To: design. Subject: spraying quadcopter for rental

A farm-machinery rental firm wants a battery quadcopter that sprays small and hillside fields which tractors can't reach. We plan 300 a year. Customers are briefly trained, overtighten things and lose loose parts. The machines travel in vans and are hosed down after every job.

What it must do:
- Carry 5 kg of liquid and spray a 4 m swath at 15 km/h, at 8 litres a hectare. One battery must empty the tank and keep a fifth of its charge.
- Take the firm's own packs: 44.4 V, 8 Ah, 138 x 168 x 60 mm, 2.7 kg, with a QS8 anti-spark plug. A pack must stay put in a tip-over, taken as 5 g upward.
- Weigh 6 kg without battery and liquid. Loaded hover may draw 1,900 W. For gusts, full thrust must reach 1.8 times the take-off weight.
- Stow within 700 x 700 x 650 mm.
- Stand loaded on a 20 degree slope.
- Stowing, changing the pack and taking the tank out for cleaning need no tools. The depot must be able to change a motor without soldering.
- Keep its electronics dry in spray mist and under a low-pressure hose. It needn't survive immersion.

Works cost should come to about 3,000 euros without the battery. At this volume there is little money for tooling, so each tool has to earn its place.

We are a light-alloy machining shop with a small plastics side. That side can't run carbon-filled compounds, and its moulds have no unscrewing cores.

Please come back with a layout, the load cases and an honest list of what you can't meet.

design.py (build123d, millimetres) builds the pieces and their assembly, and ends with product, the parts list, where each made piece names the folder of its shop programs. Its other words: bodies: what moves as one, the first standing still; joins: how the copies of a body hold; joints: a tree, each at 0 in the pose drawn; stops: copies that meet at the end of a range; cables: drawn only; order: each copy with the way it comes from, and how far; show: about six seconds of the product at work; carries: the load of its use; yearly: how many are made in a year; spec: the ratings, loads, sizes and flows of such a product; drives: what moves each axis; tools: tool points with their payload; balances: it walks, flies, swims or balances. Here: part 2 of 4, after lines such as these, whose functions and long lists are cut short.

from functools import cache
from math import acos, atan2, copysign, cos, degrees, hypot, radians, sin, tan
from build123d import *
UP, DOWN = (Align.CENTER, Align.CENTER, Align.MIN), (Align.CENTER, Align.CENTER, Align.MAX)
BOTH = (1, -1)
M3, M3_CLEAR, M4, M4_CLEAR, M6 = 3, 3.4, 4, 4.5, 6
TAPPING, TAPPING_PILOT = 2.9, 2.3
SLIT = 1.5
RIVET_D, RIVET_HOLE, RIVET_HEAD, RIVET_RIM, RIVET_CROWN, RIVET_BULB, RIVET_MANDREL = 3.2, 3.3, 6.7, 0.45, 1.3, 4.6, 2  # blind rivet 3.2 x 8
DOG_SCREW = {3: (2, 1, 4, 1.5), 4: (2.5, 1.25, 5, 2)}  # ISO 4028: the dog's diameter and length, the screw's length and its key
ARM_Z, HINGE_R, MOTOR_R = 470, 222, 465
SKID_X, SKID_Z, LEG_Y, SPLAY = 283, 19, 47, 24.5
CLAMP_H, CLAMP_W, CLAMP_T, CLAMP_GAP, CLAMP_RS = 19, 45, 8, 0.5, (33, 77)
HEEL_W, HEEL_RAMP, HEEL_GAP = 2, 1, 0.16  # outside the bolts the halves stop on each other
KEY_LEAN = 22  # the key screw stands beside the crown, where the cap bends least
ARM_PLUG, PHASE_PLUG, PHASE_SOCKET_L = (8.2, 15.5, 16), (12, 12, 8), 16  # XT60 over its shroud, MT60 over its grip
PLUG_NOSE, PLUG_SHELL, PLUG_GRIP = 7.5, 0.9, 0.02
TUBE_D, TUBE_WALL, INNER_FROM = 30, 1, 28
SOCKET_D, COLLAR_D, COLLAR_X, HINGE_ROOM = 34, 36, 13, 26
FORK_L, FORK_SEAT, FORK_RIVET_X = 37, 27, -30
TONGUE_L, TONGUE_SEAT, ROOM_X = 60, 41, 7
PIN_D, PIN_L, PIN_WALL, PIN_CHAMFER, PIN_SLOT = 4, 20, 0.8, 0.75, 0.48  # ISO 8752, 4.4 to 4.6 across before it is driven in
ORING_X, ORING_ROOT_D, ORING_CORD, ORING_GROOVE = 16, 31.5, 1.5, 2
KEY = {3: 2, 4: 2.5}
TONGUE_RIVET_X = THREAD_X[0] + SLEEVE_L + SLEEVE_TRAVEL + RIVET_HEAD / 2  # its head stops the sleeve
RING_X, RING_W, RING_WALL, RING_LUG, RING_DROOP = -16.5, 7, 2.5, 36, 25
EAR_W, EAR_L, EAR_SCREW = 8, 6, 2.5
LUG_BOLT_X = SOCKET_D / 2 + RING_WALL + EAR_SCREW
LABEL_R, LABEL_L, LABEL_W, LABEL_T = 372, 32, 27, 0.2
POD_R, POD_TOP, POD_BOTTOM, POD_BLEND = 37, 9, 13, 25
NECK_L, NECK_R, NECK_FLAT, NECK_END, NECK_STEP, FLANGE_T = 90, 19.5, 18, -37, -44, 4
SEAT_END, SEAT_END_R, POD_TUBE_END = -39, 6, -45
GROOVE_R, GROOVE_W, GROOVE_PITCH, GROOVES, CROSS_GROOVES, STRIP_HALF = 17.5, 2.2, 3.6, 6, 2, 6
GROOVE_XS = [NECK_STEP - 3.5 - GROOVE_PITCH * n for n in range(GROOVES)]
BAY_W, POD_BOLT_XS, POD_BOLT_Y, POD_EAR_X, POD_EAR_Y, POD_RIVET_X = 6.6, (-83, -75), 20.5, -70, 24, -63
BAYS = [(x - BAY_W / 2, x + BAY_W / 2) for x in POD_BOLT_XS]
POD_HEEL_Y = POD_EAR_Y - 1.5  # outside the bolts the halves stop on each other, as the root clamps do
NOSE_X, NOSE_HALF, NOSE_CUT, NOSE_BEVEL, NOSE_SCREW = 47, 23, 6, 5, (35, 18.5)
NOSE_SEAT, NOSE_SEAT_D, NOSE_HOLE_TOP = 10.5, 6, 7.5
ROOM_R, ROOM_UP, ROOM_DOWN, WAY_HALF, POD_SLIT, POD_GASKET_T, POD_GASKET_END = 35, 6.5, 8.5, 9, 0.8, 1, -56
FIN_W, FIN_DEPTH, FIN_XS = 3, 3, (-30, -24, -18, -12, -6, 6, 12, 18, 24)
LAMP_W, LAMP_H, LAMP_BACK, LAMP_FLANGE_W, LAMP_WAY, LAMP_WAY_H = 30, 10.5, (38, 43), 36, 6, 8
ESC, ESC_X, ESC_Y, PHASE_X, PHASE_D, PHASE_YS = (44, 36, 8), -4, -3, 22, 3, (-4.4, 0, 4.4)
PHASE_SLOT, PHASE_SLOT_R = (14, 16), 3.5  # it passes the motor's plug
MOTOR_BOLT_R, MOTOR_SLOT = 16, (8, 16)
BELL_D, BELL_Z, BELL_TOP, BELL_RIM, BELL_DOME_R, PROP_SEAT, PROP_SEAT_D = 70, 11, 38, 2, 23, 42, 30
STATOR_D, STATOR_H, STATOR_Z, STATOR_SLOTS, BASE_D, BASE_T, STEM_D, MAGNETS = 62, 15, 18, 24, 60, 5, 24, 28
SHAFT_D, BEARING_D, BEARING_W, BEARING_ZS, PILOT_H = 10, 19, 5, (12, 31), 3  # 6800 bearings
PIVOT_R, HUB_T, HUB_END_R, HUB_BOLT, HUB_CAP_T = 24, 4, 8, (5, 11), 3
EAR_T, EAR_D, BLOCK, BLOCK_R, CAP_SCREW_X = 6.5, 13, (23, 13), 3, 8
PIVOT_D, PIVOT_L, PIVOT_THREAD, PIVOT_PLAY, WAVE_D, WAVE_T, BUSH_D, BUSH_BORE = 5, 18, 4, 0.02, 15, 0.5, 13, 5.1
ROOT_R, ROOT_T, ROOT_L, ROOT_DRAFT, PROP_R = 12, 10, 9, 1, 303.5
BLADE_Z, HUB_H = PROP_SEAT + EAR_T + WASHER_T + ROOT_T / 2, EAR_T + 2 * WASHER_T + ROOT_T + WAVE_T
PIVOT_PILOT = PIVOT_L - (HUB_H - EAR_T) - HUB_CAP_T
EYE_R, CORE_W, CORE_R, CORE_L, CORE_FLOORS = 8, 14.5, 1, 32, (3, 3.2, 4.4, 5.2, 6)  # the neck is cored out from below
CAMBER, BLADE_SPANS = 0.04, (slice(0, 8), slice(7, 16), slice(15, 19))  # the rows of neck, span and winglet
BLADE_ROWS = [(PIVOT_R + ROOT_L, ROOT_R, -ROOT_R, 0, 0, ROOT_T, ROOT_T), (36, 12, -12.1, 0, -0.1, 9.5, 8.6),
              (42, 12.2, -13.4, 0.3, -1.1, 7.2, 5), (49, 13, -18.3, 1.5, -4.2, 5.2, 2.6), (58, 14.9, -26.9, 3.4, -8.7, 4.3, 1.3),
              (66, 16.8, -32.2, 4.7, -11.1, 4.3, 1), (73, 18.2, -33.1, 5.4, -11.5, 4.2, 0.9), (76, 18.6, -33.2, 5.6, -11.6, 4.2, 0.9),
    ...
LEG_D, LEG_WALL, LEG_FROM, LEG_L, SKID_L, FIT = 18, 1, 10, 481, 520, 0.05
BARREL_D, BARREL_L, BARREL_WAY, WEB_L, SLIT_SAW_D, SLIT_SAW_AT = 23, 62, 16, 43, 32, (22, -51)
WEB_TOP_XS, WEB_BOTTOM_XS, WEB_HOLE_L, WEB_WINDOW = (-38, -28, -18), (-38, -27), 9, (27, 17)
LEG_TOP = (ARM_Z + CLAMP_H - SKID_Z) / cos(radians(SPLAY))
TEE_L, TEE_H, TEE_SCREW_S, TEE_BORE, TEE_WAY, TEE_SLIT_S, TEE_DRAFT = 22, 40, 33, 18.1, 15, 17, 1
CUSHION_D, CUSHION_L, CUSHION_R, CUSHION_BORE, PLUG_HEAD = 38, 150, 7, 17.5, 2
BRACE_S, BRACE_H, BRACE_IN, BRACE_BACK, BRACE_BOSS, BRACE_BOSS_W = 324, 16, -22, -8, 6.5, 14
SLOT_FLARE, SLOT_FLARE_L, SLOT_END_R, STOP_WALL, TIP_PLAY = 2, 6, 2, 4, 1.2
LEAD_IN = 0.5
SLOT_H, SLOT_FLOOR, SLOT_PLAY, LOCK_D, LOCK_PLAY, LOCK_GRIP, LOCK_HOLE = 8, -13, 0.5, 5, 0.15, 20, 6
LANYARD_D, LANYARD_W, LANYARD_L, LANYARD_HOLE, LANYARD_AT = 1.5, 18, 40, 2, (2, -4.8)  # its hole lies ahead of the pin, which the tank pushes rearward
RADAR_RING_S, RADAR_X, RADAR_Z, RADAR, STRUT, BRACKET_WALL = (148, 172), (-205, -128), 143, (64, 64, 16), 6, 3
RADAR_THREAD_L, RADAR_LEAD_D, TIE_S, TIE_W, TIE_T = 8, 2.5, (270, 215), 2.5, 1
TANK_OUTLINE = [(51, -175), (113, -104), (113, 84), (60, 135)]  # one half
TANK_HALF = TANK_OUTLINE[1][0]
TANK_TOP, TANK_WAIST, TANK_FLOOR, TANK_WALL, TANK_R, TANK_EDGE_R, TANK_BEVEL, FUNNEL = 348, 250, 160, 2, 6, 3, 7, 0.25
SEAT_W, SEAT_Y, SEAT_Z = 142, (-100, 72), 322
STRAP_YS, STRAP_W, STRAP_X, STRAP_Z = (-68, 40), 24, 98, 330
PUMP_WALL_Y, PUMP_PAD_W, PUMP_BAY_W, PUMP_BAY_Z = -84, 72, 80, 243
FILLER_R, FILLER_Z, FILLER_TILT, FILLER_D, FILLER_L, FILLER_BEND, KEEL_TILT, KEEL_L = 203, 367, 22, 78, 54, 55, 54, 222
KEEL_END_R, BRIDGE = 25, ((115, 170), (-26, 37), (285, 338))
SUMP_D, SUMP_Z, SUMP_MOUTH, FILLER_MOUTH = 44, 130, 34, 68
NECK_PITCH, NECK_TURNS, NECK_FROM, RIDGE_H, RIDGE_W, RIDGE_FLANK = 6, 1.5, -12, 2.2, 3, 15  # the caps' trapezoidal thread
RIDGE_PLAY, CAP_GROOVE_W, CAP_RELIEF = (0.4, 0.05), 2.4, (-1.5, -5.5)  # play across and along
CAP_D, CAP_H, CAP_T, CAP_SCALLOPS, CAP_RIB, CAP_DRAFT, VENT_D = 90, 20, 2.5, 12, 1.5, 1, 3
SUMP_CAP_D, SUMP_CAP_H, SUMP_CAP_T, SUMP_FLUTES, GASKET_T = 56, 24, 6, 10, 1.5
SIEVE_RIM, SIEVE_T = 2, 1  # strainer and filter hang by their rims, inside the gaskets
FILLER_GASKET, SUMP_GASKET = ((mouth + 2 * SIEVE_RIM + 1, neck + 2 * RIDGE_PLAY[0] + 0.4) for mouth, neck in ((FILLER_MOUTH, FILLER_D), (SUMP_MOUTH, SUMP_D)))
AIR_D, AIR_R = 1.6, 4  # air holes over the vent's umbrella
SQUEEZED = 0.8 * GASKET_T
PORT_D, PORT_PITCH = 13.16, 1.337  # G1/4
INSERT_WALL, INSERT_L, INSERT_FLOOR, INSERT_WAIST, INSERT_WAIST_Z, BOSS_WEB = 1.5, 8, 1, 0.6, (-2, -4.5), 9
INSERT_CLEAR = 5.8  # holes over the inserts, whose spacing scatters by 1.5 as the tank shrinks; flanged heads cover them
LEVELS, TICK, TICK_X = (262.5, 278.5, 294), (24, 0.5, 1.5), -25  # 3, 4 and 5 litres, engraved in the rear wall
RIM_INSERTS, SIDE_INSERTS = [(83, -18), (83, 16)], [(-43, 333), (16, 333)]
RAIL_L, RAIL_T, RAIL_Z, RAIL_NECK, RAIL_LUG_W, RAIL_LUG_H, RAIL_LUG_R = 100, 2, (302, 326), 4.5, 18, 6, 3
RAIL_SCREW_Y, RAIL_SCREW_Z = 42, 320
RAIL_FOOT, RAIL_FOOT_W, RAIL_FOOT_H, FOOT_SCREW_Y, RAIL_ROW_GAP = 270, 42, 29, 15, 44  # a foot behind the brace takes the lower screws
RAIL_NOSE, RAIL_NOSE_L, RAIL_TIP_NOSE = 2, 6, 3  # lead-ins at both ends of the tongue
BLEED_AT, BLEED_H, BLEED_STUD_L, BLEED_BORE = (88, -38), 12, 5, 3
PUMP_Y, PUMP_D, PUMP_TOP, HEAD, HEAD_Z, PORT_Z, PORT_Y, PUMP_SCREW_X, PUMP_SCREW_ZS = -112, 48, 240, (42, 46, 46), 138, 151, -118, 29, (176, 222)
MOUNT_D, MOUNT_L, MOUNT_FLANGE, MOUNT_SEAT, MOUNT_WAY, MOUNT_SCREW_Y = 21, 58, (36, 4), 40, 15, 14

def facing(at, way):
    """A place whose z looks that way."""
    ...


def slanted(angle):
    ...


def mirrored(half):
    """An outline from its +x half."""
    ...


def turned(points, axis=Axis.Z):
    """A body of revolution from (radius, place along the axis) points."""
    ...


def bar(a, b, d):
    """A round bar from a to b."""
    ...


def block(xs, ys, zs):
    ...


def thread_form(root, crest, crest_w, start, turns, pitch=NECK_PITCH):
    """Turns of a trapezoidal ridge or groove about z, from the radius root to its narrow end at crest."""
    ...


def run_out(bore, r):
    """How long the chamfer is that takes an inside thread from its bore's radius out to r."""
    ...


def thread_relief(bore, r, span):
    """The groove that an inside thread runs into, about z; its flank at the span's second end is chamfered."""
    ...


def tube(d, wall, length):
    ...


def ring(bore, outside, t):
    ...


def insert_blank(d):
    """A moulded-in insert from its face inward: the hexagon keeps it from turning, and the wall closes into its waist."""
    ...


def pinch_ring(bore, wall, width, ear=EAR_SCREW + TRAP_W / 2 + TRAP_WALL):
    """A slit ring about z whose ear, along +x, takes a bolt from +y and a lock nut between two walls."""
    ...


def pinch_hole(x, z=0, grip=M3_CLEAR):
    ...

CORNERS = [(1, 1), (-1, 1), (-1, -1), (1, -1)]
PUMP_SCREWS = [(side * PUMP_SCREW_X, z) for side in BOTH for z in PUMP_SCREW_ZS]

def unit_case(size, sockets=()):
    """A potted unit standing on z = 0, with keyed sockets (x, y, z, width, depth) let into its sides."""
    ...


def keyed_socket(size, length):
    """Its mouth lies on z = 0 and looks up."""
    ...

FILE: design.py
def make_lug_ring():
    with BuildPart() as lug:
        add(pinch_ring(SOCKET_D, RING_WALL, RING_W))
        with BuildSketch():
            with Locations((SOCKET_D / 2 + 4, -(EAR_W + SLIT) / 4)):
                SlotOverall(RING_LUG - SOCKET_D / 2 - 4, (EAR_W - SLIT) / 2, align=(Align.MIN, Align.CENTER))
            with Locations((RING_LUG - 3, -EAR_W / 2)):
                Circle(3)
        extrude(amount=RING_W / 2, both=True)
        add(pinch_hole(LUG_BOLT_X), mode=Mode.SUBTRACT)
    return lug.part


def make_hinge_pin():
    """A slotted spring pin. It is fast in the fork's two ears, and turns in the shorter lug with about 1 N m of friction, which keeps a folded arm folded."""
    with BuildPart() as pin:
        Cylinder(PIN_D / 2, PIN_L, align=UP)
        chamfer(pin.edges().filter_by(GeomType.CIRCLE), PIN_CHAMFER, PIN_WALL / 2)
        Cylinder(PIN_D / 2 - PIN_WALL, PIN_L, align=UP, mode=Mode.SUBTRACT)
        with Locations((PIN_D / 2, 0)):  # the slot lies in the line of the load
            Box(PIN_D, PIN_SLOT, PIN_L, align=UP, mode=Mode.SUBTRACT)
    return pin.part


def make_o_ring():
    with BuildPart() as seal:
        Torus((ORING_ROOT_D + ORING_CORD) / 2, ORING_CORD / 2)
    return seal.part


INNER_L = HINGE_R - FORK_L + FORK_SEAT - INNER_FROM
OUTER_FROM = HINGE_R + TONGUE_L - TONGUE_SEAT
OUTER_L = MOTOR_R + POD_TUBE_END - OUTER_FROM
INNER_HOLES = [(CLAMP_RS[0] - INNER_FROM, DOG_SCREW[M3][0] + 2 * FIT, KEY_LEAN), (HINGE_R + FORK_RIVET_X - INNER_FROM, RIVET_HOLE, 0)]
OUTER_HOLES = [(r - OUTER_FROM, RIVET_HOLE, 0) for r in (HINGE_R + TONGUE_RIVET_X, MOTOR_R + POD_RIVET_X)]


def arm_tube(length, holes):
    """Its plain holes are drilled at assembly, through the holes of the pieces that sit on it."""
    with BuildPart() as piece:
        add(tube(TUBE_D, TUBE_WALL, length).rotate(Axis.Y, 90))
        add([Rot(lean, 0, 0) * bar((x, 0, 0), (x, 0, TUBE_D), d) for x, d, lean in holes], mode=Mode.SUBTRACT)
    return piece.part


def make_inner_tube():
    return arm_tube(INNER_L, INNER_HOLES)


def make_outer_tube():
    return arm_tube(OUTER_L, OUTER_HOLES)


def make_label():
    with BuildPart() as label:
        with BuildSketch():
            Polygon((0, -LABEL_W / 2), (0, LABEL_W / 2), (-LABEL_L, 0), align=None)
        extrude(amount=TUBE_D)
        add(bar((1, 0, 0), (-LABEL_L - 1, 0, 0), TUBE_D + 2 * LABEL_T), mode=Mode.INTERSECT)
        add(bar((1, 0, 0), (-LABEL_L - 1, 0, 0), TUBE_D), mode=Mode.SUBTRACT)
    return label.part


# ---------------------------------------------------------------- motor pods

POD_BOLTS = [(x, side * POD_BOLT_Y) for x in POD_BOLT_XS for side in BOTH]
NOSE_SCREWS = [(NOSE_SCREW[0], side * NOSE_SCREW[1]) for side in BOTH]
MOTOR_SCREWS = [tuple(slanted(45 + 90 * k) * MOTOR_BOLT_R)[:2] for k in range(4)]
MOUNT_SCREWS = [(0, side * MOUNT_SCREW_Y) for side in BOTH]
HUB_SCREWS = [(i * HUB_BOLT[0], j * HUB_BOLT[1]) for i, j in CORNERS]


@cache
def pod_outline():
    with BuildSketch() as outline:
        Circle(POD_R)
        Rectangle(NECK_L, 2 * NECK_R, align=(Align.MAX, Align.CENTER))
        fillet([v for v in outline.vertices() if -POD_R < v.X < 0], POD_BLEND)
        Polygon((0, -NOSE_HALF), (NOSE_X - NOSE_CUT, -NOSE_HALF), (NOSE_X, NOSE_CUT - NOSE_HALF),
                (NOSE_X, NOSE_HALF - NOSE_CUT), (NOSE_X - NOSE_CUT, NOSE_HALF), (0, NOSE_HALF), align=None)
        with Locations((-NECK_L, 0)):
            Rectangle(NECK_L + POD_EAR_X, 2 * POD_EAR_Y, align=(Align.MIN, Align.CENTER))
        fillet([v for v in outline.vertices() if abs(abs(v.Y) - NOSE_HALF) < 0.01 and 0 < v.X < POD_R
                or abs(v.X - POD_EAR_X) < 0.01 and abs(v.Y) < NECK_R + 0.01], 4)
        fillet([v for v in outline.vertices() if v.X < -NECK_L + 0.01], 2)
    return outline.sketch


@cache
def pod_room():
    with BuildSketch() as room:
        Circle(ROOM_R)
        with Locations((-POD_R / 2 - 4, 0)):
            RectangleRounded(POD_R + 8, 2 * WAY_HALF, 5.5)
    return room.sketch


def pod_half(height, depth):
    """What both halves share, above the parting: dish, ribbed neck and tube seat."""
    with BuildPart() as neck:
        add(bar((-NECK_L, 0, 0), (NECK_END, 0, 0), 2 * NECK_R))
        for n, (x0, x1) in enumerate([*((x - GROOVE_W / 2, x + GROOVE_W / 2) for x in GROOVE_XS), *BAYS]):
            spans = [(-30, 30)] if n < CROSS_GROOVES else [(side * STRIP_HALF, side * 30) for side in BOTH]
            add([block((x0, x1), ys, (0, 30)) - bar((x0, 0, 0), (x1, 0, 0), 2 * GROOVE_R) for ys in spans], mode=Mode.SUBTRACT)
        add(block((-NECK_L, 0), (-30, 30), (FLANGE_T, NECK_FLAT)), mode=Mode.INTERSECT)
    with BuildPart() as seat:
        add(bar((-NECK_L - 1, 0, 0), (SEAT_END, 0, 0), TUBE_D))
        fillet(seat.edges().group_by(Axis.X)[-1], SEAT_END_R)
    with BuildPart() as half:
        extrude(pod_outline(), amount=height)
        add(block((-NECK_L, NECK_STEP), (-30, 30), (FLANGE_T, 30)), mode=Mode.SUBTRACT)
        add(neck.part)
        add(seat.part, mode=Mode.SUBTRACT)
        extrude(pod_room(), amount=depth, mode=Mode.SUBTRACT)
    return half.part


def phase_slot():
    with BuildSketch() as slot:
        with Locations((PHASE_X, 0)):
            RectangleRounded(*PHASE_SLOT, PHASE_SLOT_R)
    return slot.sketch


def make_pod_top():
    """The bolts are tightened to 0.7 N m. Once the tube is gripped, a heel under each ear meets the base and takes the rest."""
    with BuildPart() as top:
        add(pod_half(POD_TOP, ROOM_UP))
        split(bisect_by=Plane.XY.offset(POD_SLIT))
        with BuildSketch(Plane.XY.offset(HEEL_GAP)):
            add(pod_outline())
            Rectangle(2 * NECK_L, 2 * POD_HEEL_Y, mode=Mode.SUBTRACT)
            with Locations((NECK_STEP, 0)):
                Rectangle(NECK_L, 2 * POD_R, align=(Align.MAX, Align.CENTER), mode=Mode.INTERSECT)
        extrude(amount=POD_SLIT - HEEL_GAP)
        with BuildSketch(Plane.XZ):
            Polygon((NOSE_X - NOSE_BEVEL, POD_TOP), (NOSE_X, POD_TOP - NOSE_BEVEL), (NOSE_X, POD_TOP), align=None)
        extrude(amount=NOSE_HALF, both=True, mode=Mode.SUBTRACT)
        with BuildSketch():
            add(phase_slot())
            with Locations(*MOTOR_SCREWS):
                Circle(M4_CLEAR / 2)
            with Locations(*POD_BOLTS):
                Circle(M3_CLEAR / 2)
            with Locations((POD_RIVET_X, 0)):
                Circle(RIVET_HOLE / 2)
        extrude(amount=NECK_FLAT, mode=Mode.SUBTRACT)
        with Locations(*NOSE_SCREWS):
            Cylinder(M3 / 2, NOSE_HOLE_TOP, align=UP, mode=Mode.SUBTRACT)
    return top.part


@cache
def lamp_pocket(play=0.0, past=0.0):
    with BuildSketch() as pocket:
        with Locations((sum(LAMP_BACK) / 2, 0)):
            RectangleRounded(LAMP_BACK[1] - LAMP_BACK[0] - play, LAMP_FLANGE_W - play, 2.2)
        with Locations((LAMP_BACK[0] + 1, 0)):
            Rectangle(NOSE_X - LAMP_BACK[0] + past, LAMP_W - play, align=(Align.MIN, Align.CENTER))
    return pocket.sketch


def make_pod_base():
    """Drawn as the top is, above the parting; it is fitted upside down."""
    with BuildPart() as base:
        add(pod_half(POD_BOTTOM, ROOM_DOWN))
        extrude(lamp_pocket(), amount=LAMP_H, mode=Mode.SUBTRACT)
        add(block((ROOM_R - 2, LAMP_BACK[0] + 1), (-LAMP_WAY / 2, LAMP_WAY / 2), (0, LAMP_WAY_H)), mode=Mode.SUBTRACT)
        with Locations(*((x, 0, POD_BOTTOM) for x in FIN_XS)):
            Box(FIN_W, 3 * POD_R, FIN_DEPTH, align=DOWN, mode=Mode.SUBTRACT)
        with BuildSketch():
            with Locations(*NOSE_SCREWS):
                Circle(M3_CLEAR / 2)
            with Locations(*POD_BOLTS, *MOUNT_SCREWS):
                Circle(M3 / 2)
        extrude(amount=POD_BOTTOM, mode=Mode.SUBTRACT)
        add([bar((x, y, NOSE_SEAT), (x, y, POD_BOTTOM), NOSE_SEAT_D) for x, y in NOSE_SCREWS], mode=Mode.SUBTRACT)
    return base.part


def make_pod_gasket():
    """It keeps spray out of the dish, closes on both sides of the tube, and gives as the bolts draw the halves together."""
    with BuildPart() as gasket:
        with BuildSketch():
            add(pod_outline())
            Circle(ROOM_R, mode=Mode.SUBTRACT)
            Rectangle(NECK_L, TUBE_D - 0.4, align=(Align.MAX, Align.CENTER), mode=Mode.SUBTRACT)
            with Locations((POD_GASKET_END, 0)):
                Rectangle(NECK_L, 2 * POD_R, align=(Align.MAX, Align.CENTER), mode=Mode.SUBTRACT)
            with Locations(*NOSE_SCREWS):
                Circle(M3_CLEAR / 2, mode=Mode.SUBTRACT)
        extrude(amount=POD_GASKET_T)
    return gasket.part


def make_phase_grommet():
    """It is slit through its three holes and opens round the leads once the plug is through; the slot squeezes it shut."""
    with BuildPart() as grommet:
        with BuildSketch(Plane.XY.offset(ROOM_UP)):
            offset(phase_slot(), 1.2)
        extrude(amount=-1)
        with BuildSketch(Plane.XY.offset(ROOM_UP)):
            offset(phase_slot(), 0.2)
        extrude(amount=POD_TOP - ROOM_UP)
        add([bar((PHASE_X, y, 0), (PHASE_X, y, POD_TOP), PHASE_D) for y in PHASE_YS], mode=Mode.SUBTRACT)
        add(block((PHASE_X - 0.1, PHASE_X + 0.1), (PHASE_YS[0], PHASE_SLOT[1]), (0, POD_TOP)), mode=Mode.SUBTRACT)
    return grommet.part


def make_lamp():
    with BuildPart() as lamp:
        extrude(lamp_pocket(0.2), amount=LAMP_H)
        chamfer(lamp.edges().group_by(Axis.X)[-1], 0.8)
    return lamp.part


ESC_SEAT = Pos(ESC_X, ESC_Y, -ROOM_DOWN)
PHASE_MOUTH = Location(Plane((0, (ESC[1] + PHASE_PLUG[0]) / 2 + 0.2, PHASE_PLUG[1] / 2), x_dir=(0, 1, 0), z_dir=(-1, 0, 0)))


def make_speed_controller():
    """The motor's socket is potted onto its side."""
    with BuildPart() as unit:
        add([unit_case(ESC), PHASE_MOUTH * keyed_socket(PHASE_PLUG, PHASE_SOCKET_L),
             block((PLUG_NOSE + 1, PHASE_SOCKET_L - 1), (ESC[1] / 2 - 2, ESC[1] / 2 + 2), (0, ESC[2] - 1))])
    return unit.part


# ---------------------------------------------------------------- motors (bought) and propellers


def make_motor_base():
    top, floor = BEARING_ZS[1] + BEARING_W, POD_TOP + BASE_T
    with BuildPart() as base:
        add(turned([(BEARING_D / 2, POD_TOP), (BASE_D / 2, POD_TOP), (BASE_D / 2, floor), (STEM_D / 2, floor),
                    (STEM_D / 2, top), (BEARING_D / 2, top), (BEARING_D / 2, BEARING_ZS[1]),
                    (BEARING_D / 2 - 1, BEARING_ZS[1]), (BEARING_D / 2 - 1, BEARING_ZS[0] + BEARING_W), (BEARING_D / 2, BEARING_ZS[0] + BEARING_W)]))
        with BuildSketch(Plane.XY.offset(POD_TOP)):
            with Locations(*MOTOR_SCREWS):
                Circle(M4 / 2)
            with PolarLocations(PHASE_X, 4):
                RectangleRounded(*MOTOR_SLOT, PHASE_SLOT_R)
        extrude(amount=BASE_T, mode=Mode.SUBTRACT)
    return base.part


def make_motor_stator():
    with BuildPart() as stator:
        add(turned([(STEM_D / 2, STATOR_Z), (19, STATOR_Z), (20, STATOR_Z - 3), (STATOR_D / 2 - 3, STATOR_Z - 3),
                    (STATOR_D / 2 - 2, STATOR_Z), (STATOR_D / 2, STATOR_Z),
                    *((r, STATOR_Z + STATOR_H + z)
                      for r, z in ((STATOR_D / 2, 0), (STATOR_D / 2 - 2, 0), (STATOR_D / 2 - 3, 3), (20, 3), (19, 0), (STEM_D / 2, 0)))]))
        with PolarLocations(STATOR_D / 2 - 5, STATOR_SLOTS, 180 / STATOR_SLOTS):
            Box(12, 1.2, 2 * BELL_TOP, mode=Mode.SUBTRACT)
    return stator.part


def make_motor_bearing():
    inner, outer = SHAFT_D / 2, BEARING_D / 2
    shield = [(inner + 1.4, 0), (inner + 1.4, 0.4), (outer - 1.4, 0.4), (outer - 1.4, 0)]
    return turned([(inner, 0), *shield, (outer, 0), (outer, BEARING_W), *((r, BEARING_W - z) for r, z in reversed(shield)), (inner, BEARING_W)])


def make_motor_bell():
    """Its top is dished between a raised rim and the dome under the propeller."""
    r, shaft, yoke, top, rim = BELL_D / 2, SHAFT_D / 2 - 0.01, BELL_D / 2 - 1.6, BEARING_ZS[1] + BEARING_W, BELL_TOP + BELL_RIM
    with BuildPart() as bell:
        add(turned([(0, BEARING_ZS[0] - 1.5), (shaft + 1.2, BEARING_ZS[0] - 1.5), (shaft + 1.2, BEARING_ZS[0]),
                    (shaft, BEARING_ZS[0]), (shaft, top), (shaft + 1.2, top), (shaft + 1.2, top + 1),
                    (yoke, top + 1), (yoke, BELL_Z), (r - 0.5, BELL_Z), (r, BELL_Z + 0.5), (r, 30), (r - 0.6, 30),
                    (r - 0.6, 31.2), (r, 31.2), (r, 33), (r - 0.6, 33), (r - 0.6, 34.2), (r, 34.2),
                    (r, rim - 0.5), (r - 0.5, rim), (r - BELL_RIM, rim), (r - 2 * BELL_RIM, BELL_TOP), (BELL_DOME_R, BELL_TOP),
                    (BELL_DOME_R - 3, PROP_SEAT - 1.5), (PROP_SEAT_D / 2, PROP_SEAT), (shaft, PROP_SEAT),
                    (shaft, PROP_SEAT + PILOT_H), (0, PROP_SEAT + PILOT_H)]))
        with BuildSketch(Plane.XY.offset(STATOR_Z)):
            with PolarLocations((STATOR_D / 2 + 0.4 + r - 1) / 2, MAGNETS):
                Rectangle(r - 1.4 - STATOR_D / 2, 5.5)
        extrude(amount=STATOR_H)
        add([bar((x, y, PROP_SEAT), (x, y, top + 1), M3) for x, y in HUB_SCREWS], mode=Mode.SUBTRACT)
    return bell.part


@cache
def hub_outline():
    with BuildSketch() as outline:
        Circle(PROP_SEAT_D / 2 + 1)
        SlotCenterToCenter(2 * PIVOT_R, 2 * HUB_END_R)
        fillet([v for v in outline.vertices() if abs(v.X) < PIVOT_R - 1 and abs(v.Y) > 1], 5)
    return outline.sketch


@cache
def hub_cap_outline():
    with BuildSketch() as outline:
        with GridLocations(2 * PIVOT_R, 0, 2, 1):
            Circle(HUB_END_R)
        Rectangle(2 * PIVOT_R, BLOCK[1])
        fillet([v for v in outline.vertices() if abs(v.X) < PIVOT_R], 5)
    return outline.sketch


def hub_block():
    with BuildSketch() as outline:
        RectangleRounded(*BLOCK, BLOCK_R)
    return outline.sketch


PIVOT_SPOTS, CAP_SCREWS = ([(side * x, 0) for side in BOTH] for x in (PIVOT_R, CAP_SCREW_X))


def make_hub():
    """Each pivot's shoulder stands in a close seat here and in the cap, so that its thread carries no side load."""
    with BuildPart() as hub:
        extrude(hub_outline(), amount=HUB_T)
        extrude(hub_block(), amount=HUB_H)
        with Locations(*PIVOT_SPOTS):
            Cylinder(EAR_D / 2, EAR_T, align=UP)
        add([bar((*spot, z0), (*spot, z1), d) for spots, d, z0, z1 in (
            ([(0, 0)], SHAFT_D, 0, HUB_H), (HUB_SCREWS, M3_CLEAR, 0, HUB_T), (CAP_SCREWS, M3, 0, HUB_H),
            (PIVOT_SPOTS, M4, 0, EAR_T), (PIVOT_SPOTS, PIVOT_D, EAR_T - PIVOT_PILOT, EAR_T)) for spot in spots], mode=Mode.SUBTRACT)
    return hub.part


def make_hub_cap():
    with BuildPart() as cap:
        with BuildSketch():
            add(hub_cap_outline())
            with Locations(*CAP_SCREWS):
                Circle(M3_CLEAR / 2, mode=Mode.SUBTRACT)
            with Locations(*PIVOT_SPOTS):
                Circle(PIVOT_D / 2, mode=Mode.SUBTRACT)
        extrude(amount=HUB_CAP_T)
    return cap.part


def make_pivot_screw():
    with BuildPart() as screw:
        shoulder = (PIVOT_D - PIVOT_PLAY) / 2
        add(turned([(0, -PIVOT_THREAD), (M4 / 2, -PIVOT_THREAD), (M4 / 2, 0), (shoulder, 0), (shoulder, PIVOT_L),
                    (4.5, PIVOT_L), (4.5, PIVOT_L + 1.6), (4, PIVOT_L + 2), (0, PIVOT_L + 2)]))
        with BuildSketch(Plane.XY.offset(PIVOT_L + 2)):
            RegularPolygon(KEY[M4] / 2, 6, major_radius=False)
        extrude(amount=-2, mode=Mode.SUBTRACT)
    return screw.part

def camber_point(row, t):
    """The point of a blade section's mean line, t running from the leading to the trailing edge."""
    r, lead_y, trail_y, lead_z, trail_z = row[:5]
    arch = CAMBER * (lead_y - trail_y) * min(1, (r - BLADE_ROWS[0][0]) / 30) ** 2
    return Vector(r - PIVOT_R, lead_y + (trail_y - lead_y) * t, lead_z + (trail_z - lead_z) * t + 4 * arch * t * (1 - t))


AEROFOIL = [(0, 0), (0.05, 0.5), (0.15, 0.86), (0.32, 1), (0.55, 0.8), (0.78, 0.43), (1, 0)]  # share of the chord, share of the thickness


def blade_section(row):
    """Its edges are drafted both ways from the mean line."""
    thickness, land = row[5:]

    def skin(t, share, side):
        back = ((t == 1) - (t == 0)) * land / 2 * tan(radians(ROOT_DRAFT))
        return camber_point(row, t) + Vector(0, back, side * (land + (thickness - land) * share) / 2)

    upper, lower = (Edge.make_spline([skin(t, share, side) for t, share in AEROFOIL], parameters=[t for t, _ in AEROFOIL]) for side in BOTH)
    nose, tail = (camber_point(row, t) for t in (0, 1))
    return Face(Wire([upper, Edge.make_line(upper @ 1, tail), Edge.make_line(tail, lower @ 1), lower,
                      Edge.make_line(lower @ 0, nose), Edge.make_line(nose, upper @ 0)]))


def blade_root():
    with BuildPart() as root:
        with BuildSketch():
            Circle(ROOT_R)
            Rectangle(2 * ROOT_L, 2 * ROOT_R, align=(Align.MIN, Align.CENTER))
        extrude(amount=ROOT_T / 2, both=True, taper=ROOT_DRAFT)
        split(bisect_by=Plane.YZ.offset(ROOT_L), keep=Keep.BOTTOM)
    return root.part


def blade_pocket():
    """It lies outboard of the bush. The eye stays solid, and runs on along the pull as two ribs that fade out into the neck."""
    with BuildPart() as pocket:
        loft([blade_section(row).translate((0, 0, -floor)) for row, floor in zip(BLADE_ROWS, CORE_FLOORS)])
        add(blade_root().translate((0, 0, -CORE_FLOORS[0])))
        with BuildSketch(Plane.XY.offset(-ROOT_T)) as plan:
            Rectangle(CORE_L, CORE_W, align=(Align.MIN, Align.CENTER))
            Circle(EYE_R, mode=Mode.SUBTRACT)
            fillet(plan.vertices(), CORE_R)
        extrude(amount=1.5 * ROOT_T, taper=ROOT_DRAFT, mode=Mode.INTERSECT)
    return pocket.part


@cache
def make_blade_ccw():
    """The pivot is the origin; the blade points along x and leads toward +y. Pull and flap moment are 640 N and 0.9 N m in hover, 1,330 and 1.4
    at full thrust, 1,670 and 1.6 at 5,500 rpm; with its notches the root then sees 24, 47 and 57 MPa."""
    with BuildPart() as blade:
        for span in BLADE_SPANS:
            loft([blade_section(row) for row in BLADE_ROWS[span]])
        add(blade_root())
        add(blade_pocket(), mode=Mode.SUBTRACT)
        Cylinder(BUSH_D / 2, ROOT_T, mode=Mode.SUBTRACT)
    return blade.part


def make_blade_bush():
    """Knurled outside; it spreads the pivot's load over the eye."""
    with BuildPart() as bush:
        Cylinder(BUSH_D / 2, ROOT_T)
        Hole(BUSH_BORE / 2)
    return bush.part


def make_blade_cw():
    with BuildPart() as blade:
        add(make_blade_ccw())
        mirror(about=Plane.XZ, mode=Mode.REPLACE)
    return blade.part


# ---------------------------------------------------------------- landing gear; a leg's z runs up it, its x outward

LEAN = Rot(0, -SPLAY, 0)
EAR_X = BARREL_D / 2 + EAR_SCREW
SOCKET_SCREW_S = 7 - BARREL_L
SOCKET_FLOOR = LEG_FROM + LEG_L - LEG_TOP


@cache
def socket_outline():
    """Web, barrel and ear seen along y; the origin is where the leg's axis meets the upper plate."""
    r, rib = BARREL_D / 2, BARREL_D / 2 + 0.3
    with BuildSketch() as outline:
        Polygon((-rib, 20), (-rib, -BARREL_L), (r + EAR_L, -BARREL_L), (r + EAR_L, 13 - BARREL_L), (rib, 19 - BARREL_L), (rib, 20), align=None)
        with Locations(Rot(0, 0, -SPLAY)):
            Rectangle(WEB_L, 2 * CLAMP_H, align=(Align.MAX, Align.MAX))
            with Locations((0, -CLAMP_H)):
                Rectangle(15, CLAMP_H, align=(Align.MIN, Align.MAX))
            Rectangle(200, 100, align=(Align.CENTER, Align.MIN), mode=Mode.SUBTRACT)
        fillet([v for v in outline.vertices() if abs(abs(v.X) - rib) < 0.01 and 1 - BARREL_L < v.Y < -20], 4.5)
        with Locations(Rot(0, 0, -SPLAY) * Pos(-WEB_L / 2, -CLAMP_H)):
            RectangleRounded(*WEB_WINDOW, 4.5, mode=Mode.SUBTRACT)
    return outline.sketch


UPRIGHT = Rot(0, SPLAY, 0)
WEB_HOLES = [*(UPRIGHT * Pos(x, 0, 0) for x in WEB_TOP_XS), *(UPRIGHT * Pos(x, 0, -2 * CLAMP_H) * Rot(180, 0, 0) for x in WEB_BOTTOM_XS)]


def lead_in(d):
    """The chamfer at the mouth of a bore that runs up from z = 0."""
    return turned([(0, 0), (d / 2 + LEAD_IN, 0), (0, d / 2 + LEAD_IN)])


def make_leg_socket():
    with BuildPart() as socket:
        extrude(Plane.XZ * socket_outline(), amount=EAR_W / 2, both=True)
        add(bar((0, 0, -BARREL_L), (0, 0, 20), BARREL_D))
        split(bisect_by=Plane(UPRIGHT), keep=Keep.BOTTOM)
        add([bar((0, 0, -BARREL_L), (0, 0, SOCKET_FLOOR), LEG_D + FIT), bar((0, 0, -BARREL_L), (0, 0, 20), BARREL_WAY), *pinch_hole(EAR_X, SOCKET_SCREW_S, M3),
             Pos(0, 0, -BARREL_L) * lead_in(LEG_D + FIT), *(place * bar((0, 0, 0), (0, 0, -WEB_HOLE_L), M3) for place in WEB_HOLES)], mode=Mode.SUBTRACT)
        with BuildSketch(Plane.XZ):
            SlotCenterPoint((SLIT_SAW_AT[0], -BARREL_L), SLIT_SAW_AT, SLIT_SAW_D)
        extrude(amount=SLIT / 2, both=True, mode=Mode.SUBTRACT)
    return socket.part


LEG_KEY = facing((-LEG_D / 2, 0, BRACE_S - LEG_FROM), (-1, 0, 0))  # the hole that sets the brace's height


def make_leg():
    with BuildPart() as leg:
        add(tube(LEG_D, LEG_WALL, LEG_L))
        add(LEG_KEY * bar((0, 0, 1), (0, 0, -3), DOG_SCREW[M4][0] + 2 * FIT), mode=Mode.SUBTRACT)
    return leg.part


def make_skid():
    with BuildPart() as skid:
        add(tube(LEG_D, LEG_WALL, SKID_L).translate((0, 0, -SKID_L / 2)))
        add([bar((0, 0, side * LEG_Y), (LEG_D, 0, side * LEG_Y), TAPPING_PILOT) for side in BOTH], mode=Mode.SUBTRACT)
    return skid.part


def tee_outside():
    r, draft = BARREL_D / 2, tan(radians(TEE_DRAFT))
    with BuildPart() as tee:
        add(turned([(0, 0), (r - 0.3, 0), (r - 0.3, TEE_H - 4), (r + 0.5, TEE_H - 3), (r + 0.5, TEE_H), (0, TEE_H)]))
        add([bar((0, -TEE_L / 2, 0), (0, TEE_L / 2, 0), BARREL_D + 1), Solid.make_cone(4 + r * draft, 4, r + 1, Plane.YZ)])
        with BuildSketch(Plane.XZ):
            Polygon((0, TEE_SCREW_S - 8), (r + EAR_L, TEE_SCREW_S - 4), (r + EAR_L, TEE_SCREW_S + 4), (r, TEE_H), (0, TEE_H), align=None)
        extrude(amount=EAR_W / 2, both=True)
    return tee.part


def tee_cores(past=0.0):
    """The leg's socket with its slit, the skid's bore, the pinch screw's two holes and the skid screw's."""
    return [turned([(0, 0), (TEE_WAY / 2, 0), (TEE_WAY / 2, LEG_FROM), (TEE_BORE / 2, LEG_FROM), (TEE_BORE / 2, TEE_H + past), (0, TEE_H + past)])
            + block((0, BARREL_D), (-SLIT / 2, SLIT / 2), (TEE_SLIT_S, TEE_H + past)), bar((0, -TEE_L, 0), (0, TEE_L, 0), TEE_BORE),
            *pinch_hole(EAR_X, TEE_SCREW_S), bar((0, 0, 0), (BARREL_D, 0, 0), M3_CLEAR)]


def make_skid_tee():
    with BuildPart() as tee:
        add(tee_outside())
        add(tee_cores(), mode=Mode.SUBTRACT)
    return tee.part


def make_cushion():
    with BuildPart() as cushion:
        Cylinder(CUSHION_D / 2, CUSHION_L, align=UP)
        fillet(cushion.edges().filter_by(GeomType.CIRCLE), CUSHION_R)
        Cylinder(CUSHION_BORE / 2, CUSHION_L, align=UP, mode=Mode.SUBTRACT)
    return cushion.part


def make_skid_plug():
    """Its three fins fold back in the tube."""
    bore = LEG_D / 2 - LEG_WALL
    shank, fin = bore - 1.4, bore + 0.35
    fins = [p for z in (-10, -7, -4) for p in ((shank, z - 0.5), (fin, z), (fin, z + 0.4), (shank, z + 0.4))]
    return turned([(0, 0.6), (shank - 1.2, 0.6), (shank - 1.2, -12), (shank, -12), *fins, (shank, 0), (LEG_D / 2, 0),
                   (LEG_D / 2, PLUG_HEAD - 0.6), (bore, PLUG_HEAD), (0, PLUG_HEAD)])


@cache
def brace_outline():
    with BuildSketch() as outline:
        with GridLocations(0, 2 * LEG_Y, 1, 2):
            Circle(BARREL_D / 2)
        Rectangle(EAR_W, 2 * (LEG_Y + BARREL_D / 2 + EAR_L))
        Rectangle(EAR_W + 1, 2 * LEG_Y - BARREL_D + 4, mode=Mode.SUBTRACT)
        with GridLocations(0, 2 * LEG_Y, 1, 2):
            Circle(BARREL_D / 2)
        with Locations((BRACE_IN, -STOP_WALL / 2)):
            Rectangle(BRACE_BACK - BRACE_IN, RAIL_L + STOP_WALL, align=(Align.MIN, Align.CENTER))
        with Locations((BRACE_IN, 0)):
            Rectangle(BRACE_BOSS - BRACE_IN, BRACE_BOSS_W, align=(Align.MIN, Align.CENTER))
        fillet([v for v in outline.vertices() if abs(v.X - BRACE_BACK) < 0.01 and abs(v.Y) < LEG_Y or 0 < abs(v.Y) - LEG_Y < BARREL_D / 2 and v.X < 5], 3.2)
    return outline.sketch


BRACE_EARS = [Pos(0, side * LEG_Y) * Rot(0, 0, side * 90) * Rot(90 + side * 90, 0, 0) for side in BOTH]  # their screws go in from outside


@cache
def brace_slot():
    """Flared at the rear, where the rail comes in, and shut at the front, where it stops with the lock pin's holes in line."""
    mouth, half = RAIL_L / 2, SLOT_H / 2
    side = [(-mouth, half), (mouth - SLOT_FLARE_L, half), (mouth, half + SLOT_FLARE), (mouth + 6, half + SLOT_FLARE)]
    with BuildSketch(Plane.YZ.offset(SLOT_FLOOR)) as slot:
        Polygon(*((y, -z) for y, z in side), *reversed(side), align=None)
        fillet(slot.vertices().group_by(Axis.X)[0], SLOT_END_R + 0.2)
    return slot.sketch


def make_brace():
    with BuildPart() as brace:
        extrude(brace_outline(), amount=BRACE_H / 2, both=True)
        for ear in BRACE_EARS:
            add([ear * cut for cut in (bar((0, 0, -BRACE_H), (0, 0, BRACE_H), LEG_D + FIT), block((0, 30), (-SLIT / 2, SLIT / 2), (-BRACE_H, BRACE_H)),
                                       *(facing((0, 0, -end * BRACE_H / 2), (0, 0, end)) * lead_in(LEG_D + FIT) for end in BOTH),
                                       *pinch_hole(EAR_X, 0, M3))], mode=Mode.SUBTRACT)
        extrude(brace_slot(), amount=BRACE_IN - SLOT_FLOOR, mode=Mode.SUBTRACT)
        add([bar((BRACE_BOSS, 0, 0), (SLOT_FLOOR, 0, 0), LOCK_D + LOCK_PLAY), bar((*LANYARD_AT, -BRACE_H), (*LANYARD_AT, BRACE_H), LANYARD_HOLE),
             *(bar((SLOT_FLOOR, side * LEG_Y, 0), (0, side * LEG_Y, 0), M4) for side in BOTH)],
            mode=Mode.SUBTRACT)
    return brace.part


def leg_place(side, y=0.0, s=0.0):
    return Pos(side * SKID_X, y, SKID_Z) * Rot(0, 0, 90 - 90 * side) * LEAN * Pos(0, 0, s)


def brace_point(out, up):
    """A point of the brace's section, from the tank's wall at the rail's screws."""
    p = (leg_place(1, 0, BRACE_S) * Pos(out, 0, up)).position
    return p.X - TANK_HALF, p.Z - RAIL_SCREW_Z


TONGUE_FACES, RAIL_TIP, RAIL_ROOT = (FIT - SLOT_H / 2, SLOT_H / 2 - SLOT_PLAY), SLOT_FLOOR - TIP_PLAY, BRACE_IN - TIP_PLAY


@cache
def rail_outline():
    """Back plate, neck and tongue; the tongue lies on the slot's lower face, with its play above. The play at its tip takes up the tank's scatter."""
    under, over = TONGUE_FACES
    tongue = [brace_point(*p) for p in ((RAIL_ROOT, under), (RAIL_TIP, under), (RAIL_TIP, over), (RAIL_ROOT, over))]
    foot, low, high = (z - RAIL_SCREW_Z for z in (RAIL_FOOT, *RAIL_Z))
    return [(0, foot), (RAIL_T, foot), (RAIL_T, low - 2), (RAIL_T + 2, low), *tongue, (RAIL_T, low + RAIL_NECK), (RAIL_T, high), (0, high)]


RAIL_LOCK = Pos(-TANK_HALF, 0, -RAIL_SCREW_Z) * leg_place(1, 0, BRACE_S)
LOCK_DEPTH = 7
RAIL_NOSES = [[(end * (RAIL_L / 2 - RAIL_NOSE_L * share), z + side * RAIL_NOSE * (share - 1)) for share in (1.5, -0.5)]
              for end in BOTH for side, z in zip((-1, 1), TONGUE_FACES)]


@cache
def rail_notches():
    """What is cut from the back plate between its lugs and beside its foot."""
    with BuildSketch(Plane.YZ) as notches:
        with Locations((0, RAIL_Z[1] - RAIL_SCREW_Z)):
            RectangleRounded(RAIL_L - 2 * RAIL_LUG_W, 2 * RAIL_LUG_H, RAIL_LUG_R + 0.2)
        for side, edge in zip(BOTH, (Align.MIN, Align.MAX)):
            with Locations((side * RAIL_FOOT_W / 2, RAIL_FOOT + RAIL_FOOT_H - RAIL_SCREW_Z)):
                RectangleRounded((RAIL_L - RAIL_FOOT_W) / 2 + RAIL_LUG_H, RAIL_FOOT_H + RAIL_LUG_H, RAIL_LUG_R + 0.2, align=(edge, Align.MAX))
    return notches.sketch


def make_rail():
    """The tongue's moment goes into the tank as a couple between the two rows of screws: 4 to 6 MPa in the wall, standing brim-full."""
    with BuildPart() as rail:
        with BuildSketch(Plane.XZ):
            Polygon(*rail_outline(), align=None)
        extrude(amount=RAIL_L / 2, both=True)
        extrude(rail_notches(), amount=RAIL_T, mode=Mode.SUBTRACT)
        add([bar((0, y, z), (RAIL_T, y, z), INSERT_CLEAR) for y, z in RAIL_SCREWS], mode=Mode.SUBTRACT)
        add(RAIL_LOCK * bar((RAIL_TIP, 0, 0), (RAIL_TIP - LOCK_DEPTH, 0, 0), LOCK_HOLE), mode=Mode.SUBTRACT)
        with BuildSketch(Plane(RAIL_LOCK * Location(Plane.YZ.offset(RAIL_TIP)))):
            for inner, outer in RAIL_NOSES:
                Polygon(inner, outer, (outer[0], inner[1]), align=None)
        extrude(amount=RAIL_ROOT - RAIL_TIP, mode=Mode.SUBTRACT)
        with BuildSketch(Plane(RAIL_LOCK)):
            for end in BOTH:
                corner = Vector(RAIL_TIP, end * RAIL_L / 2)
                Polygon(corner, corner - Vector(RAIL_TIP_NOSE, 0), corner - Vector(0, end * RAIL_TIP_NOSE), align=None)
        extrude(amount=SLOT_H / 2, both=True, mode=Mode.SUBTRACT)
    return rail.part


def make_lock_pin():
    """Detent pin 5 x 20; its shoulder seats on z = 0, and its ring hangs toward +x."""
    tip = -LOCK_GRIP - 6
    with BuildPart() as pin:
        add(turned([(0, tip), (LOCK_D / 2 - 0.75, tip), (LOCK_D / 2, tip + 0.75), (LOCK_D / 2, 0), (4, 0), (4, 2), (LOCK_D / 2, 2), (LOCK_D / 2, 10), (0, 10)]))
        with Locations((LOCK_D / 2 - 0.55, 0, -LOCK_GRIP - 1)):
            Sphere(1)
        with Locations(Pos(0, 0, 7) * Rot(0, 50, 0) * Pos(0, 0, 10)):
            Torus(10.25, 0.75, rotation=(0, 90, 0))
    return pin.part


def make_pin_lanyard():
    """A loop of cord through the brace's boss and the lock pin's ring, closed by a crimped sleeve."""
    with BuildPart() as loop:
        with BuildSketch(Plane.XY.offset(-LANYARD_D / 2)):
            SlotCenterToCenter(LANYARD_L, LANYARD_W + LANYARD_D, rotation=90)
            SlotCenterToCenter(LANYARD_L, LANYARD_W - LANYARD_D, rotation=90, mode=Mode.SUBTRACT)
        extrude(amount=LANYARD_D)
        fillet(loop.edges().filter_by(Plane.XY), 0.4 * LANYARD_D)
        add(bar((LANYARD_W / 2, -18, 0), (LANYARD_W / 2, -10, 0), 2 * LANYARD_D))
    return loop.part


RADAR_CENTRE = (sum(RADAR_X) / 2 + 6, 0, RADAR_Z)
RADAR_SCREWS = [(i * 26, j * 26) for i, j in CORNERS]
RADAR_RINGS = [Pos(-Vector(RADAR_CENTRE)) * leg_place(-1, side * LEG_Y, s) * Rot(0, 0, 90 * side) * Rot(90 + 90 * side, 0, 0)
               for side in BOTH for s in RADAR_RING_S]


def strut(a, b, width=STRUT):
    way = Vector(b) - Vector(a)
    return facing(a, way) * block((-width / 2, width / 2), (-width / 2, width / 2), (0, way.length))


def make_radar_bracket():
    """A truss between the left legs; the radar hangs under z = 0."""
    near, far = (x - RADAR_CENTRE[0] for x in RADAR_X)
    with BuildPart() as truss:
        with BuildSketch():
            with Locations(((near + far) / 2, 0)):
                RectangleRounded(far - near + STRUT, 2 * LEG_Y + STRUT + 2, 3)
                RectangleRounded(far - near - STRUT, 2 * LEG_Y - STRUT - 2, 3, mode=Mode.SUBTRACT)
            with Locations(*(((near + far) / 2, side * RADAR_SCREWS[0][1]) for side in BOTH)):
                Rectangle(far - near, STRUT + 2)
            with Locations(*RADAR_SCREWS):
                Circle(M3_CLEAR / 2, mode=Mode.SUBTRACT)
        extrude(amount=STRUT)
        for k, side in enumerate(BOTH):
            low, high = (place.position for place in RADAR_RINGS[2 * k:2 * k + 2])
            knee = Vector(high.X + 42, high.Y, high.Z)
            add([strut(low, (near + 6, low.Y, STRUT / 2 + 0.6), 5), strut(high, knee + Vector(2, 0, 0)), strut(knee, (far - 3, low.Y, STRUT / 2), 5)])
        knee = RADAR_RINGS[1].position + Vector(40, 0, 0)
        add(strut(knee, (knee.X, -knee.Y, knee.Z), 5))
        add([place * pinch_ring(LEG_D + 2 * FIT, BRACKET_WALL, RING_W + 1) for place in RADAR_RINGS])
        add([place * bar((0, 0, -12), (0, 0, 12), LEG_D + 2 * FIT) for place in RADAR_RINGS], mode=Mode.SUBTRACT)
    return truss.part


def make_radar():
    with BuildPart() as radar:
        with BuildSketch():
            RectangleRounded(*RADAR[:2], 5)
        extrude(amount=-RADAR[2])
        chamfer(radar.edges().group_by(Axis.Z)[0], 3)
        with Locations(*RADAR_SCREWS):
            Cylinder(M3 / 2, RADAR_THREAD_L, align=DOWN, mode=Mode.SUBTRACT)
    return radar.part


TIED_Y = (LEG_D + RADAR_LEAD_D) / 2


def make_cable_tie():
    """Round a leg and the radar's lead, which lies toward +y."""
    with BuildPart() as tie:
        with BuildSketch():
            Circle(LEG_D / 2 + TIE_T)
            with Locations((0, TIED_Y / 2)):
                SlotCenterToCenter(TIED_Y, RADAR_LEAD_D + 2 * TIE_T, rotation=90)
            Circle(LEG_D / 2, mode=Mode.SUBTRACT)
            with Locations((0, TIED_Y / 2)):
                SlotCenterToCenter(TIED_Y, RADAR_LEAD_D, rotation=90, mode=Mode.SUBTRACT)
        extrude(amount=TIE_W / 2, both=True)
        add(block((-2.5, 2.5), (-LEG_D / 2, -LEG_D / 2 - 3.6), (-2.35, 2.35)))
    return tie.part


# ---------------------------------------------------------------- tank, about the sump's axis at floor level

DIAGONAL = Plane(origin=(0, 0, 0), x_dir=slanted(45), z_dir=slanted(-45))
FILLER = Rot(0, 0, 45) * Pos(FILLER_R, 0, FILLER_Z) * Rot(0, FILLER_TILT, 0)  # z looks out of the mouth
SUMP = Pos(0, 0, SUMP_Z) * Rot(180, 0, 0)
RAIL_SCREWS = [(side * y, z) for y, z in ((RAIL_SCREW_Y, 0), (FOOT_SCREW_Y, -RAIL_ROW_GAP)) for side in BOTH]
RAIL_PLACES = [Location(Plane((side * TANK_HALF, y, RAIL_SCREW_Z + z), (0, 0, 1), (side, 0, 0))) for side in BOTH for y, z in RAIL_SCREWS]
PUMP_PLACES = [Location(Plane((x, PUMP_WALL_Y, z), (0, 0, 1), (0, -1, 0))) for x, z in PUMP_SCREWS]
SPARE_PLACES = [Location(Plane((side * TANK_HALF, y, z), (0, 0, 1), (side, 0, 0))) for side in BOTH for y, z in SIDE_INSERTS]
RIM_PLACES = [Pos(side * x, y, TANK_TOP) for side in BOTH for x, y in RIM_INSERTS]
INSERT_PLACES = [*RAIL_PLACES, *PUMP_PLACES, *RIM_PLACES, *SPARE_PLACES]
BLEED_PORT = Pos(*BLEED_AT, TANK_TOP)
MOULDED_IN = [*((place, M4) for place in INSERT_PLACES), (BLEED_PORT, M6)]


def filler_path(past=0.0):
    """The filler's centre line in the diagonal plane: down the neck, round the bend and along the keel to the sump."""
    neck, keel = (Vector(sin(radians(a)), cos(radians(a))) for a in (FILLER_TILT, KEEL_TILT))
    bend = Vector(FILLER_R, FILLER_Z) - neck * FILLER_L
    with BuildLine(DIAGONAL) as path:
        FilletPolyline(tuple(bend + neck * (FILLER_L + past))[:2], tuple(bend)[:2], tuple(bend - keel * KEEL_L)[:2], radius=FILLER_BEND)
    return path.wire()


def rounded_block(xs, ys, zs, grow, r):
    with BuildPart() as piece:
        add(block(*((a - grow, b + grow) for a, b in (xs, ys, zs))))
        fillet(piece.edges(), r + grow)
    return piece.part


@cache
def tank_body(inset=0.0):
    """The tank's outside or, set in by its wall, the room for the liquid."""
    outline = mirrored(TANK_OUTLINE)
    with BuildPart() as hull:
        for z, share, bevel in ((TANK_FLOOR, FUNNEL, 0), (TANK_WAIST, 1, 0), (TANK_TOP - TANK_BEVEL, 1, 0), (TANK_TOP, 1, TANK_BEVEL)):
            with BuildSketch(Plane.XY.offset(z)):
                Polygon(*((x * share, y * share) for x, y in outline), align=None)
                if bevel:
                    offset(amount=-bevel / 2, kind=Kind.INTERSECTION)
        loft(ruled=True)
        if inset:
            offset(amount=-inset, kind=Kind.INTERSECTION)
        fillet(hull.edges(), TANK_R - inset)
    with BuildPart() as neck:
        with BuildSketch(Plane(FILLER).offset(-inset)):
            Circle(FILLER_D / 2 - inset)
        sweep(path=filler_path(-inset))
        fillet(neck.faces().filter_by(GeomType.PLANE).sort_by(Axis.Z)[0].edges(), KEEL_END_R - inset)
        split(bisect_by=Plane.XY.offset(TANK_FLOOR + 4 + inset))
    with BuildPart() as body:
        add(hull.part)
        add(rounded_block((-SEAT_W / 2, SEAT_W / 2), SEAT_Y, (SEAT_Z, TANK_TOP + 20), inset, 4), mode=Mode.SUBTRACT)
        fillet(body.edges(Select.NEW), TANK_EDGE_R - inset)
        add([rounded_block(sorted((side * STRAP_X, side * 130)), (y - STRAP_W / 2, y + STRAP_W / 2), (STRAP_Z, TANK_TOP + 20), inset, 5)
             for y in STRAP_YS for side in BOTH], mode=Mode.SUBTRACT)
        fillet(body.edges(Select.NEW), TANK_EDGE_R - inset)
        add(rounded_block((-PUMP_PAD_W / 2, PUMP_PAD_W / 2), (PUMP_WALL_Y - 9, -30), (TANK_FLOOR + 6, TANK_WAIST), -inset, 4))
        add(rounded_block((-PUMP_BAY_W / 2, PUMP_BAY_W / 2), (-200, PUMP_WALL_Y), (100, PUMP_BAY_Z), inset, 3), mode=Mode.SUBTRACT)
        fillet(body.edges(Select.NEW), TANK_EDGE_R - 0.75 * inset)  # the melt gathers in these sharp creases
        add(Rot(0, 0, 45) * rounded_block(*BRIDGE, -inset, 10))
        sump = SUMP_D / 2 - inset
        add([neck.part, turned([(0, SUMP_Z + inset), (sump, SUMP_Z + inset), (sump, TANK_FLOOR - 3 + 0.4 * inset),
                                (sump + 7, TANK_FLOOR + 4 + 0.4 * inset), (sump, TANK_FLOOR + 12), (0, TANK_FLOOR + 12)])])
    return body.part


CREST_W = RIDGE_W - 2 * RIDGE_H * tan(radians(RIDGE_FLANK))


@cache
def tank_outside():
    with BuildPart() as outside:
        add(tank_body())
        add([place * thread_form(d / 2 - 0.4, d / 2 + RIDGE_H, CREST_W, NECK_FROM, NECK_TURNS) for place, d in ((FILLER, FILLER_D), (SUMP, SUMP_D))])
        with Locations(*((TICK_X, TANK_OUTLINE[-1][1], z) for z in LEVELS)):
            Box(TICK[0], 2 * TICK[1], TICK[2], mode=Mode.SUBTRACT)
    return outside.part


def insert_seats():
    return [place * insert_blank(d) for place, d in MOULDED_IN]


def insert_boss(d):
    """The melt coats an insert as it coats the mould."""
    r, end = d / 2 + INSERT_WALL + TANK_WALL + 0.15, -INSERT_L - TANK_WALL
    with BuildPart() as boss:
        add(turned([(0, 0), (r + TANK_WALL + 1, 0), (r, -TANK_WALL - 1), (r, end), (0, end)]))
        fillet(boss.edges().group_by(Axis.Z)[0], TANK_WALL + 0.8)
    return boss.part


def make_tank():
    """The inserts are bolted to the mould and the wall closes behind them; only the two mouths and the bleed port are opened."""
    with BuildPart() as room:
        add(tank_body(TANK_WALL))
        add([place * insert_boss(d) for place, d in MOULDED_IN], mode=Mode.SUBTRACT)
        # The melt also bridges from the pump's lower bosses to the side walls, and rounds the sump's corner
        add([block((side * PUMP_SCREW_X, side * PUMP_PAD_W / 2), (PUMP_WALL_Y, PUMP_WALL_Y + INSERT_L + TANK_WALL - 0.5),
                   (PUMP_SCREW_ZS[0] - BOSS_WEB / 2, PUMP_SCREW_ZS[0] + BOSS_WEB / 2)) for side in BOTH], mode=Mode.SUBTRACT)
        fillet(room.faces().sort_by(Axis.Z)[0].edges(), TANK_WALL)
    with BuildPart() as tank:
        add(tank_outside())
        add(room.part, mode=Mode.SUBTRACT)
        add(insert_seats(), mode=Mode.SUBTRACT)
        add([FILLER * bar((0, 0, 1), (0, 0, -6), FILLER_MOUTH), bar((0, 0, SUMP_Z - 1), (0, 0, SUMP_Z + 6), SUMP_MOUTH),
             BLEED_PORT * bar((0, 0, 0), (0, 0, -2 * INSERT_L), BLEED_BORE)], mode=Mode.SUBTRACT)
    return tank.part


# Where the caps' groove passes +x, so that its lower flank bears under the neck's ridge with the gasket squeezed
CAP_GROOVE_Z = NECK_FROM - SQUEEZED + (CAP_GROOVE_W - CREST_W) / 2 + RIDGE_PLAY[0] * tan(radians(RIDGE_FLANK)) - RIDGE_PLAY[1]


def cap_radii(neck):
    """A cap's bore, its groove and the groove's relief; the threads overlap by 1.8."""
    bore = neck / 2 + RIDGE_PLAY[0]
    return bore, bore + RIDGE_H, bore + RIDGE_H + 0.1


def cap_thread(neck, depth):
    """What is chased out of a cap that opens downward; the moulds have no unscrewing core"""
    bore, groove, relief = cap_radii(neck)
    lead = run_out(bore, relief) - depth
    return [turned([(0, -depth), (relief, -depth), (bore, lead), (0, lead)]), thread_relief(bore, relief, CAP_RELIEF),
            *(thread_form(bore - 0.5, groove, CAP_GROOVE_W, CAP_GROOVE_Z + n * NECK_PITCH, 1) for n in (-2, -1, 0)),
            thread_form(bore - 0.5, groove, CAP_GROOVE_W, CAP_GROOVE_Z + NECK_PITCH, 0.5)]


def plain_filler_cap():
    """Its inside lies on z = 0."""
    r, top, bore = CAP_D / 2, CAP_D / 2 - CAP_H * tan(radians(CAP_DRAFT)), cap_radii(FILLER_D)[0]
    with BuildPart() as cap:
        add(turned([(VENT_D / 2, 0), (bore, 0), (bore, CAP_T - CAP_H), (r, CAP_T - CAP_H), (top, CAP_T - 2), (top - 2, CAP_T), (VENT_D / 2, CAP_T)]))
        with BuildSketch(Plane.XY.offset(CAP_T)):
            Circle(8)
            Circle(6, mode=Mode.SUBTRACT)
            with PolarLocations(7, 4):
                Rectangle(top - 11, 1.8, align=(Align.MIN, Align.CENTER))
        extrude(amount=CAP_RIB)
        with PolarLocations(AIR_R, 2, 45):
            Cylinder(AIR_D / 2, CAP_T, align=UP, mode=Mode.SUBTRACT)
        with PolarLocations(r + 8.5, CAP_SCALLOPS, 180 / CAP_SCALLOPS):
            Cylinder(10, 3 * CAP_H, rotation=(0, -CAP_DRAFT, 0), mode=Mode.SUBTRACT)
    return cap.part


def make_filler_cap():
    with BuildPart() as cap:
        add(plain_filler_cap())
        for cut in cap_thread(FILLER_D, CAP_H - CAP_T):
            add(cut, mode=Mode.SUBTRACT)
    return cap.part


def make_vent():
    """Its umbrella lies under the cap's air holes: it lets air in as the pump draws, and sloshing liquid shuts it."""
    return turned([(0, -1.6), (4, -1.2), (AIR_R + 2, 0), (VENT_D / 2, 0), (VENT_D / 2, CAP_T), (2.2, CAP_T),
                   (2.2, CAP_T + 0.4), (1, CAP_T + CAP_RIB), (0, CAP_T + CAP_RIB)])


def make_strainer():
    r, rim = FILLER_MOUTH / 2 - 0.5, FILLER_MOUTH / 2 + SIEVE_RIM
    with BuildPart() as basket:
        add(turned([(r - 1, SIEVE_T), (rim, SIEVE_T), (rim, 0), (r, 0), (r - 4, -34), (0, -34), (0, -33), (r - 5, -33)]))
        with PolarLocations(r - 3, 12), Locations((0, 0, -18)):
            Box(10, 4, 22, mode=Mode.SUBTRACT)
    return basket.part


def plain_sump_cap():
    """Its inside lies on z = 0, and it opens upward; the underside is cored out round the elbow's boss."""
    r, low, bore = SUMP_CAP_D / 2, SUMP_CAP_D / 2 - SUMP_CAP_H * tan(radians(CAP_DRAFT)), cap_radii(SUMP_D)[0]
    with BuildPart() as cap:
        add(turned([(PORT_D / 2, 0), (PORT_D / 2, -SUMP_CAP_T), (10, -SUMP_CAP_T), (10.2, -3), (low - 2.9, -3),
                    (low - 2.7, -SUMP_CAP_T), (low - 0.6, -SUMP_CAP_T), (low, 0.6 - SUMP_CAP_T),
                    (r, SUMP_CAP_H - SUMP_CAP_T), (bore, SUMP_CAP_H - SUMP_CAP_T), (bore, 0)]))
        with PolarLocations(low + 3.6, SUMP_FLUTES):
            Cylinder(5, 3 * SUMP_CAP_H, rotation=(0, CAP_DRAFT, 0), mode=Mode.SUBTRACT)
    return cap.part


def make_sump_cap():
    with BuildPart() as cap:
        add(plain_sump_cap())
        for cut in cap_thread(SUMP_D, SUMP_CAP_H - SUMP_CAP_T):
            add(cut.rotate(Axis.X, 180), mode=Mode.SUBTRACT)
    return cap.part


def make_filler_gasket():
    return ring(*FILLER_GASKET, GASKET_T)


def make_sump_gasket():
    return ring(*SUMP_GASKET, GASKET_T)


def make_outlet_filter():
    """Its rim is shut in between cap and sump, so it can't float off."""
    rim = SUMP_MOUTH / 2 + SIEVE_RIM
    with BuildPart() as thimble:
        add(turned([(9, 0), (rim, 0), (rim, SIEVE_T), (10, SIEVE_T), (10, 22), (0, 22), (0, 21), (9, 21)]))
        with PolarLocations(10, 8), Locations((0, 0, 10)):
            Box(5, 3, 16, mode=Mode.SUBTRACT)
    return thimble.part
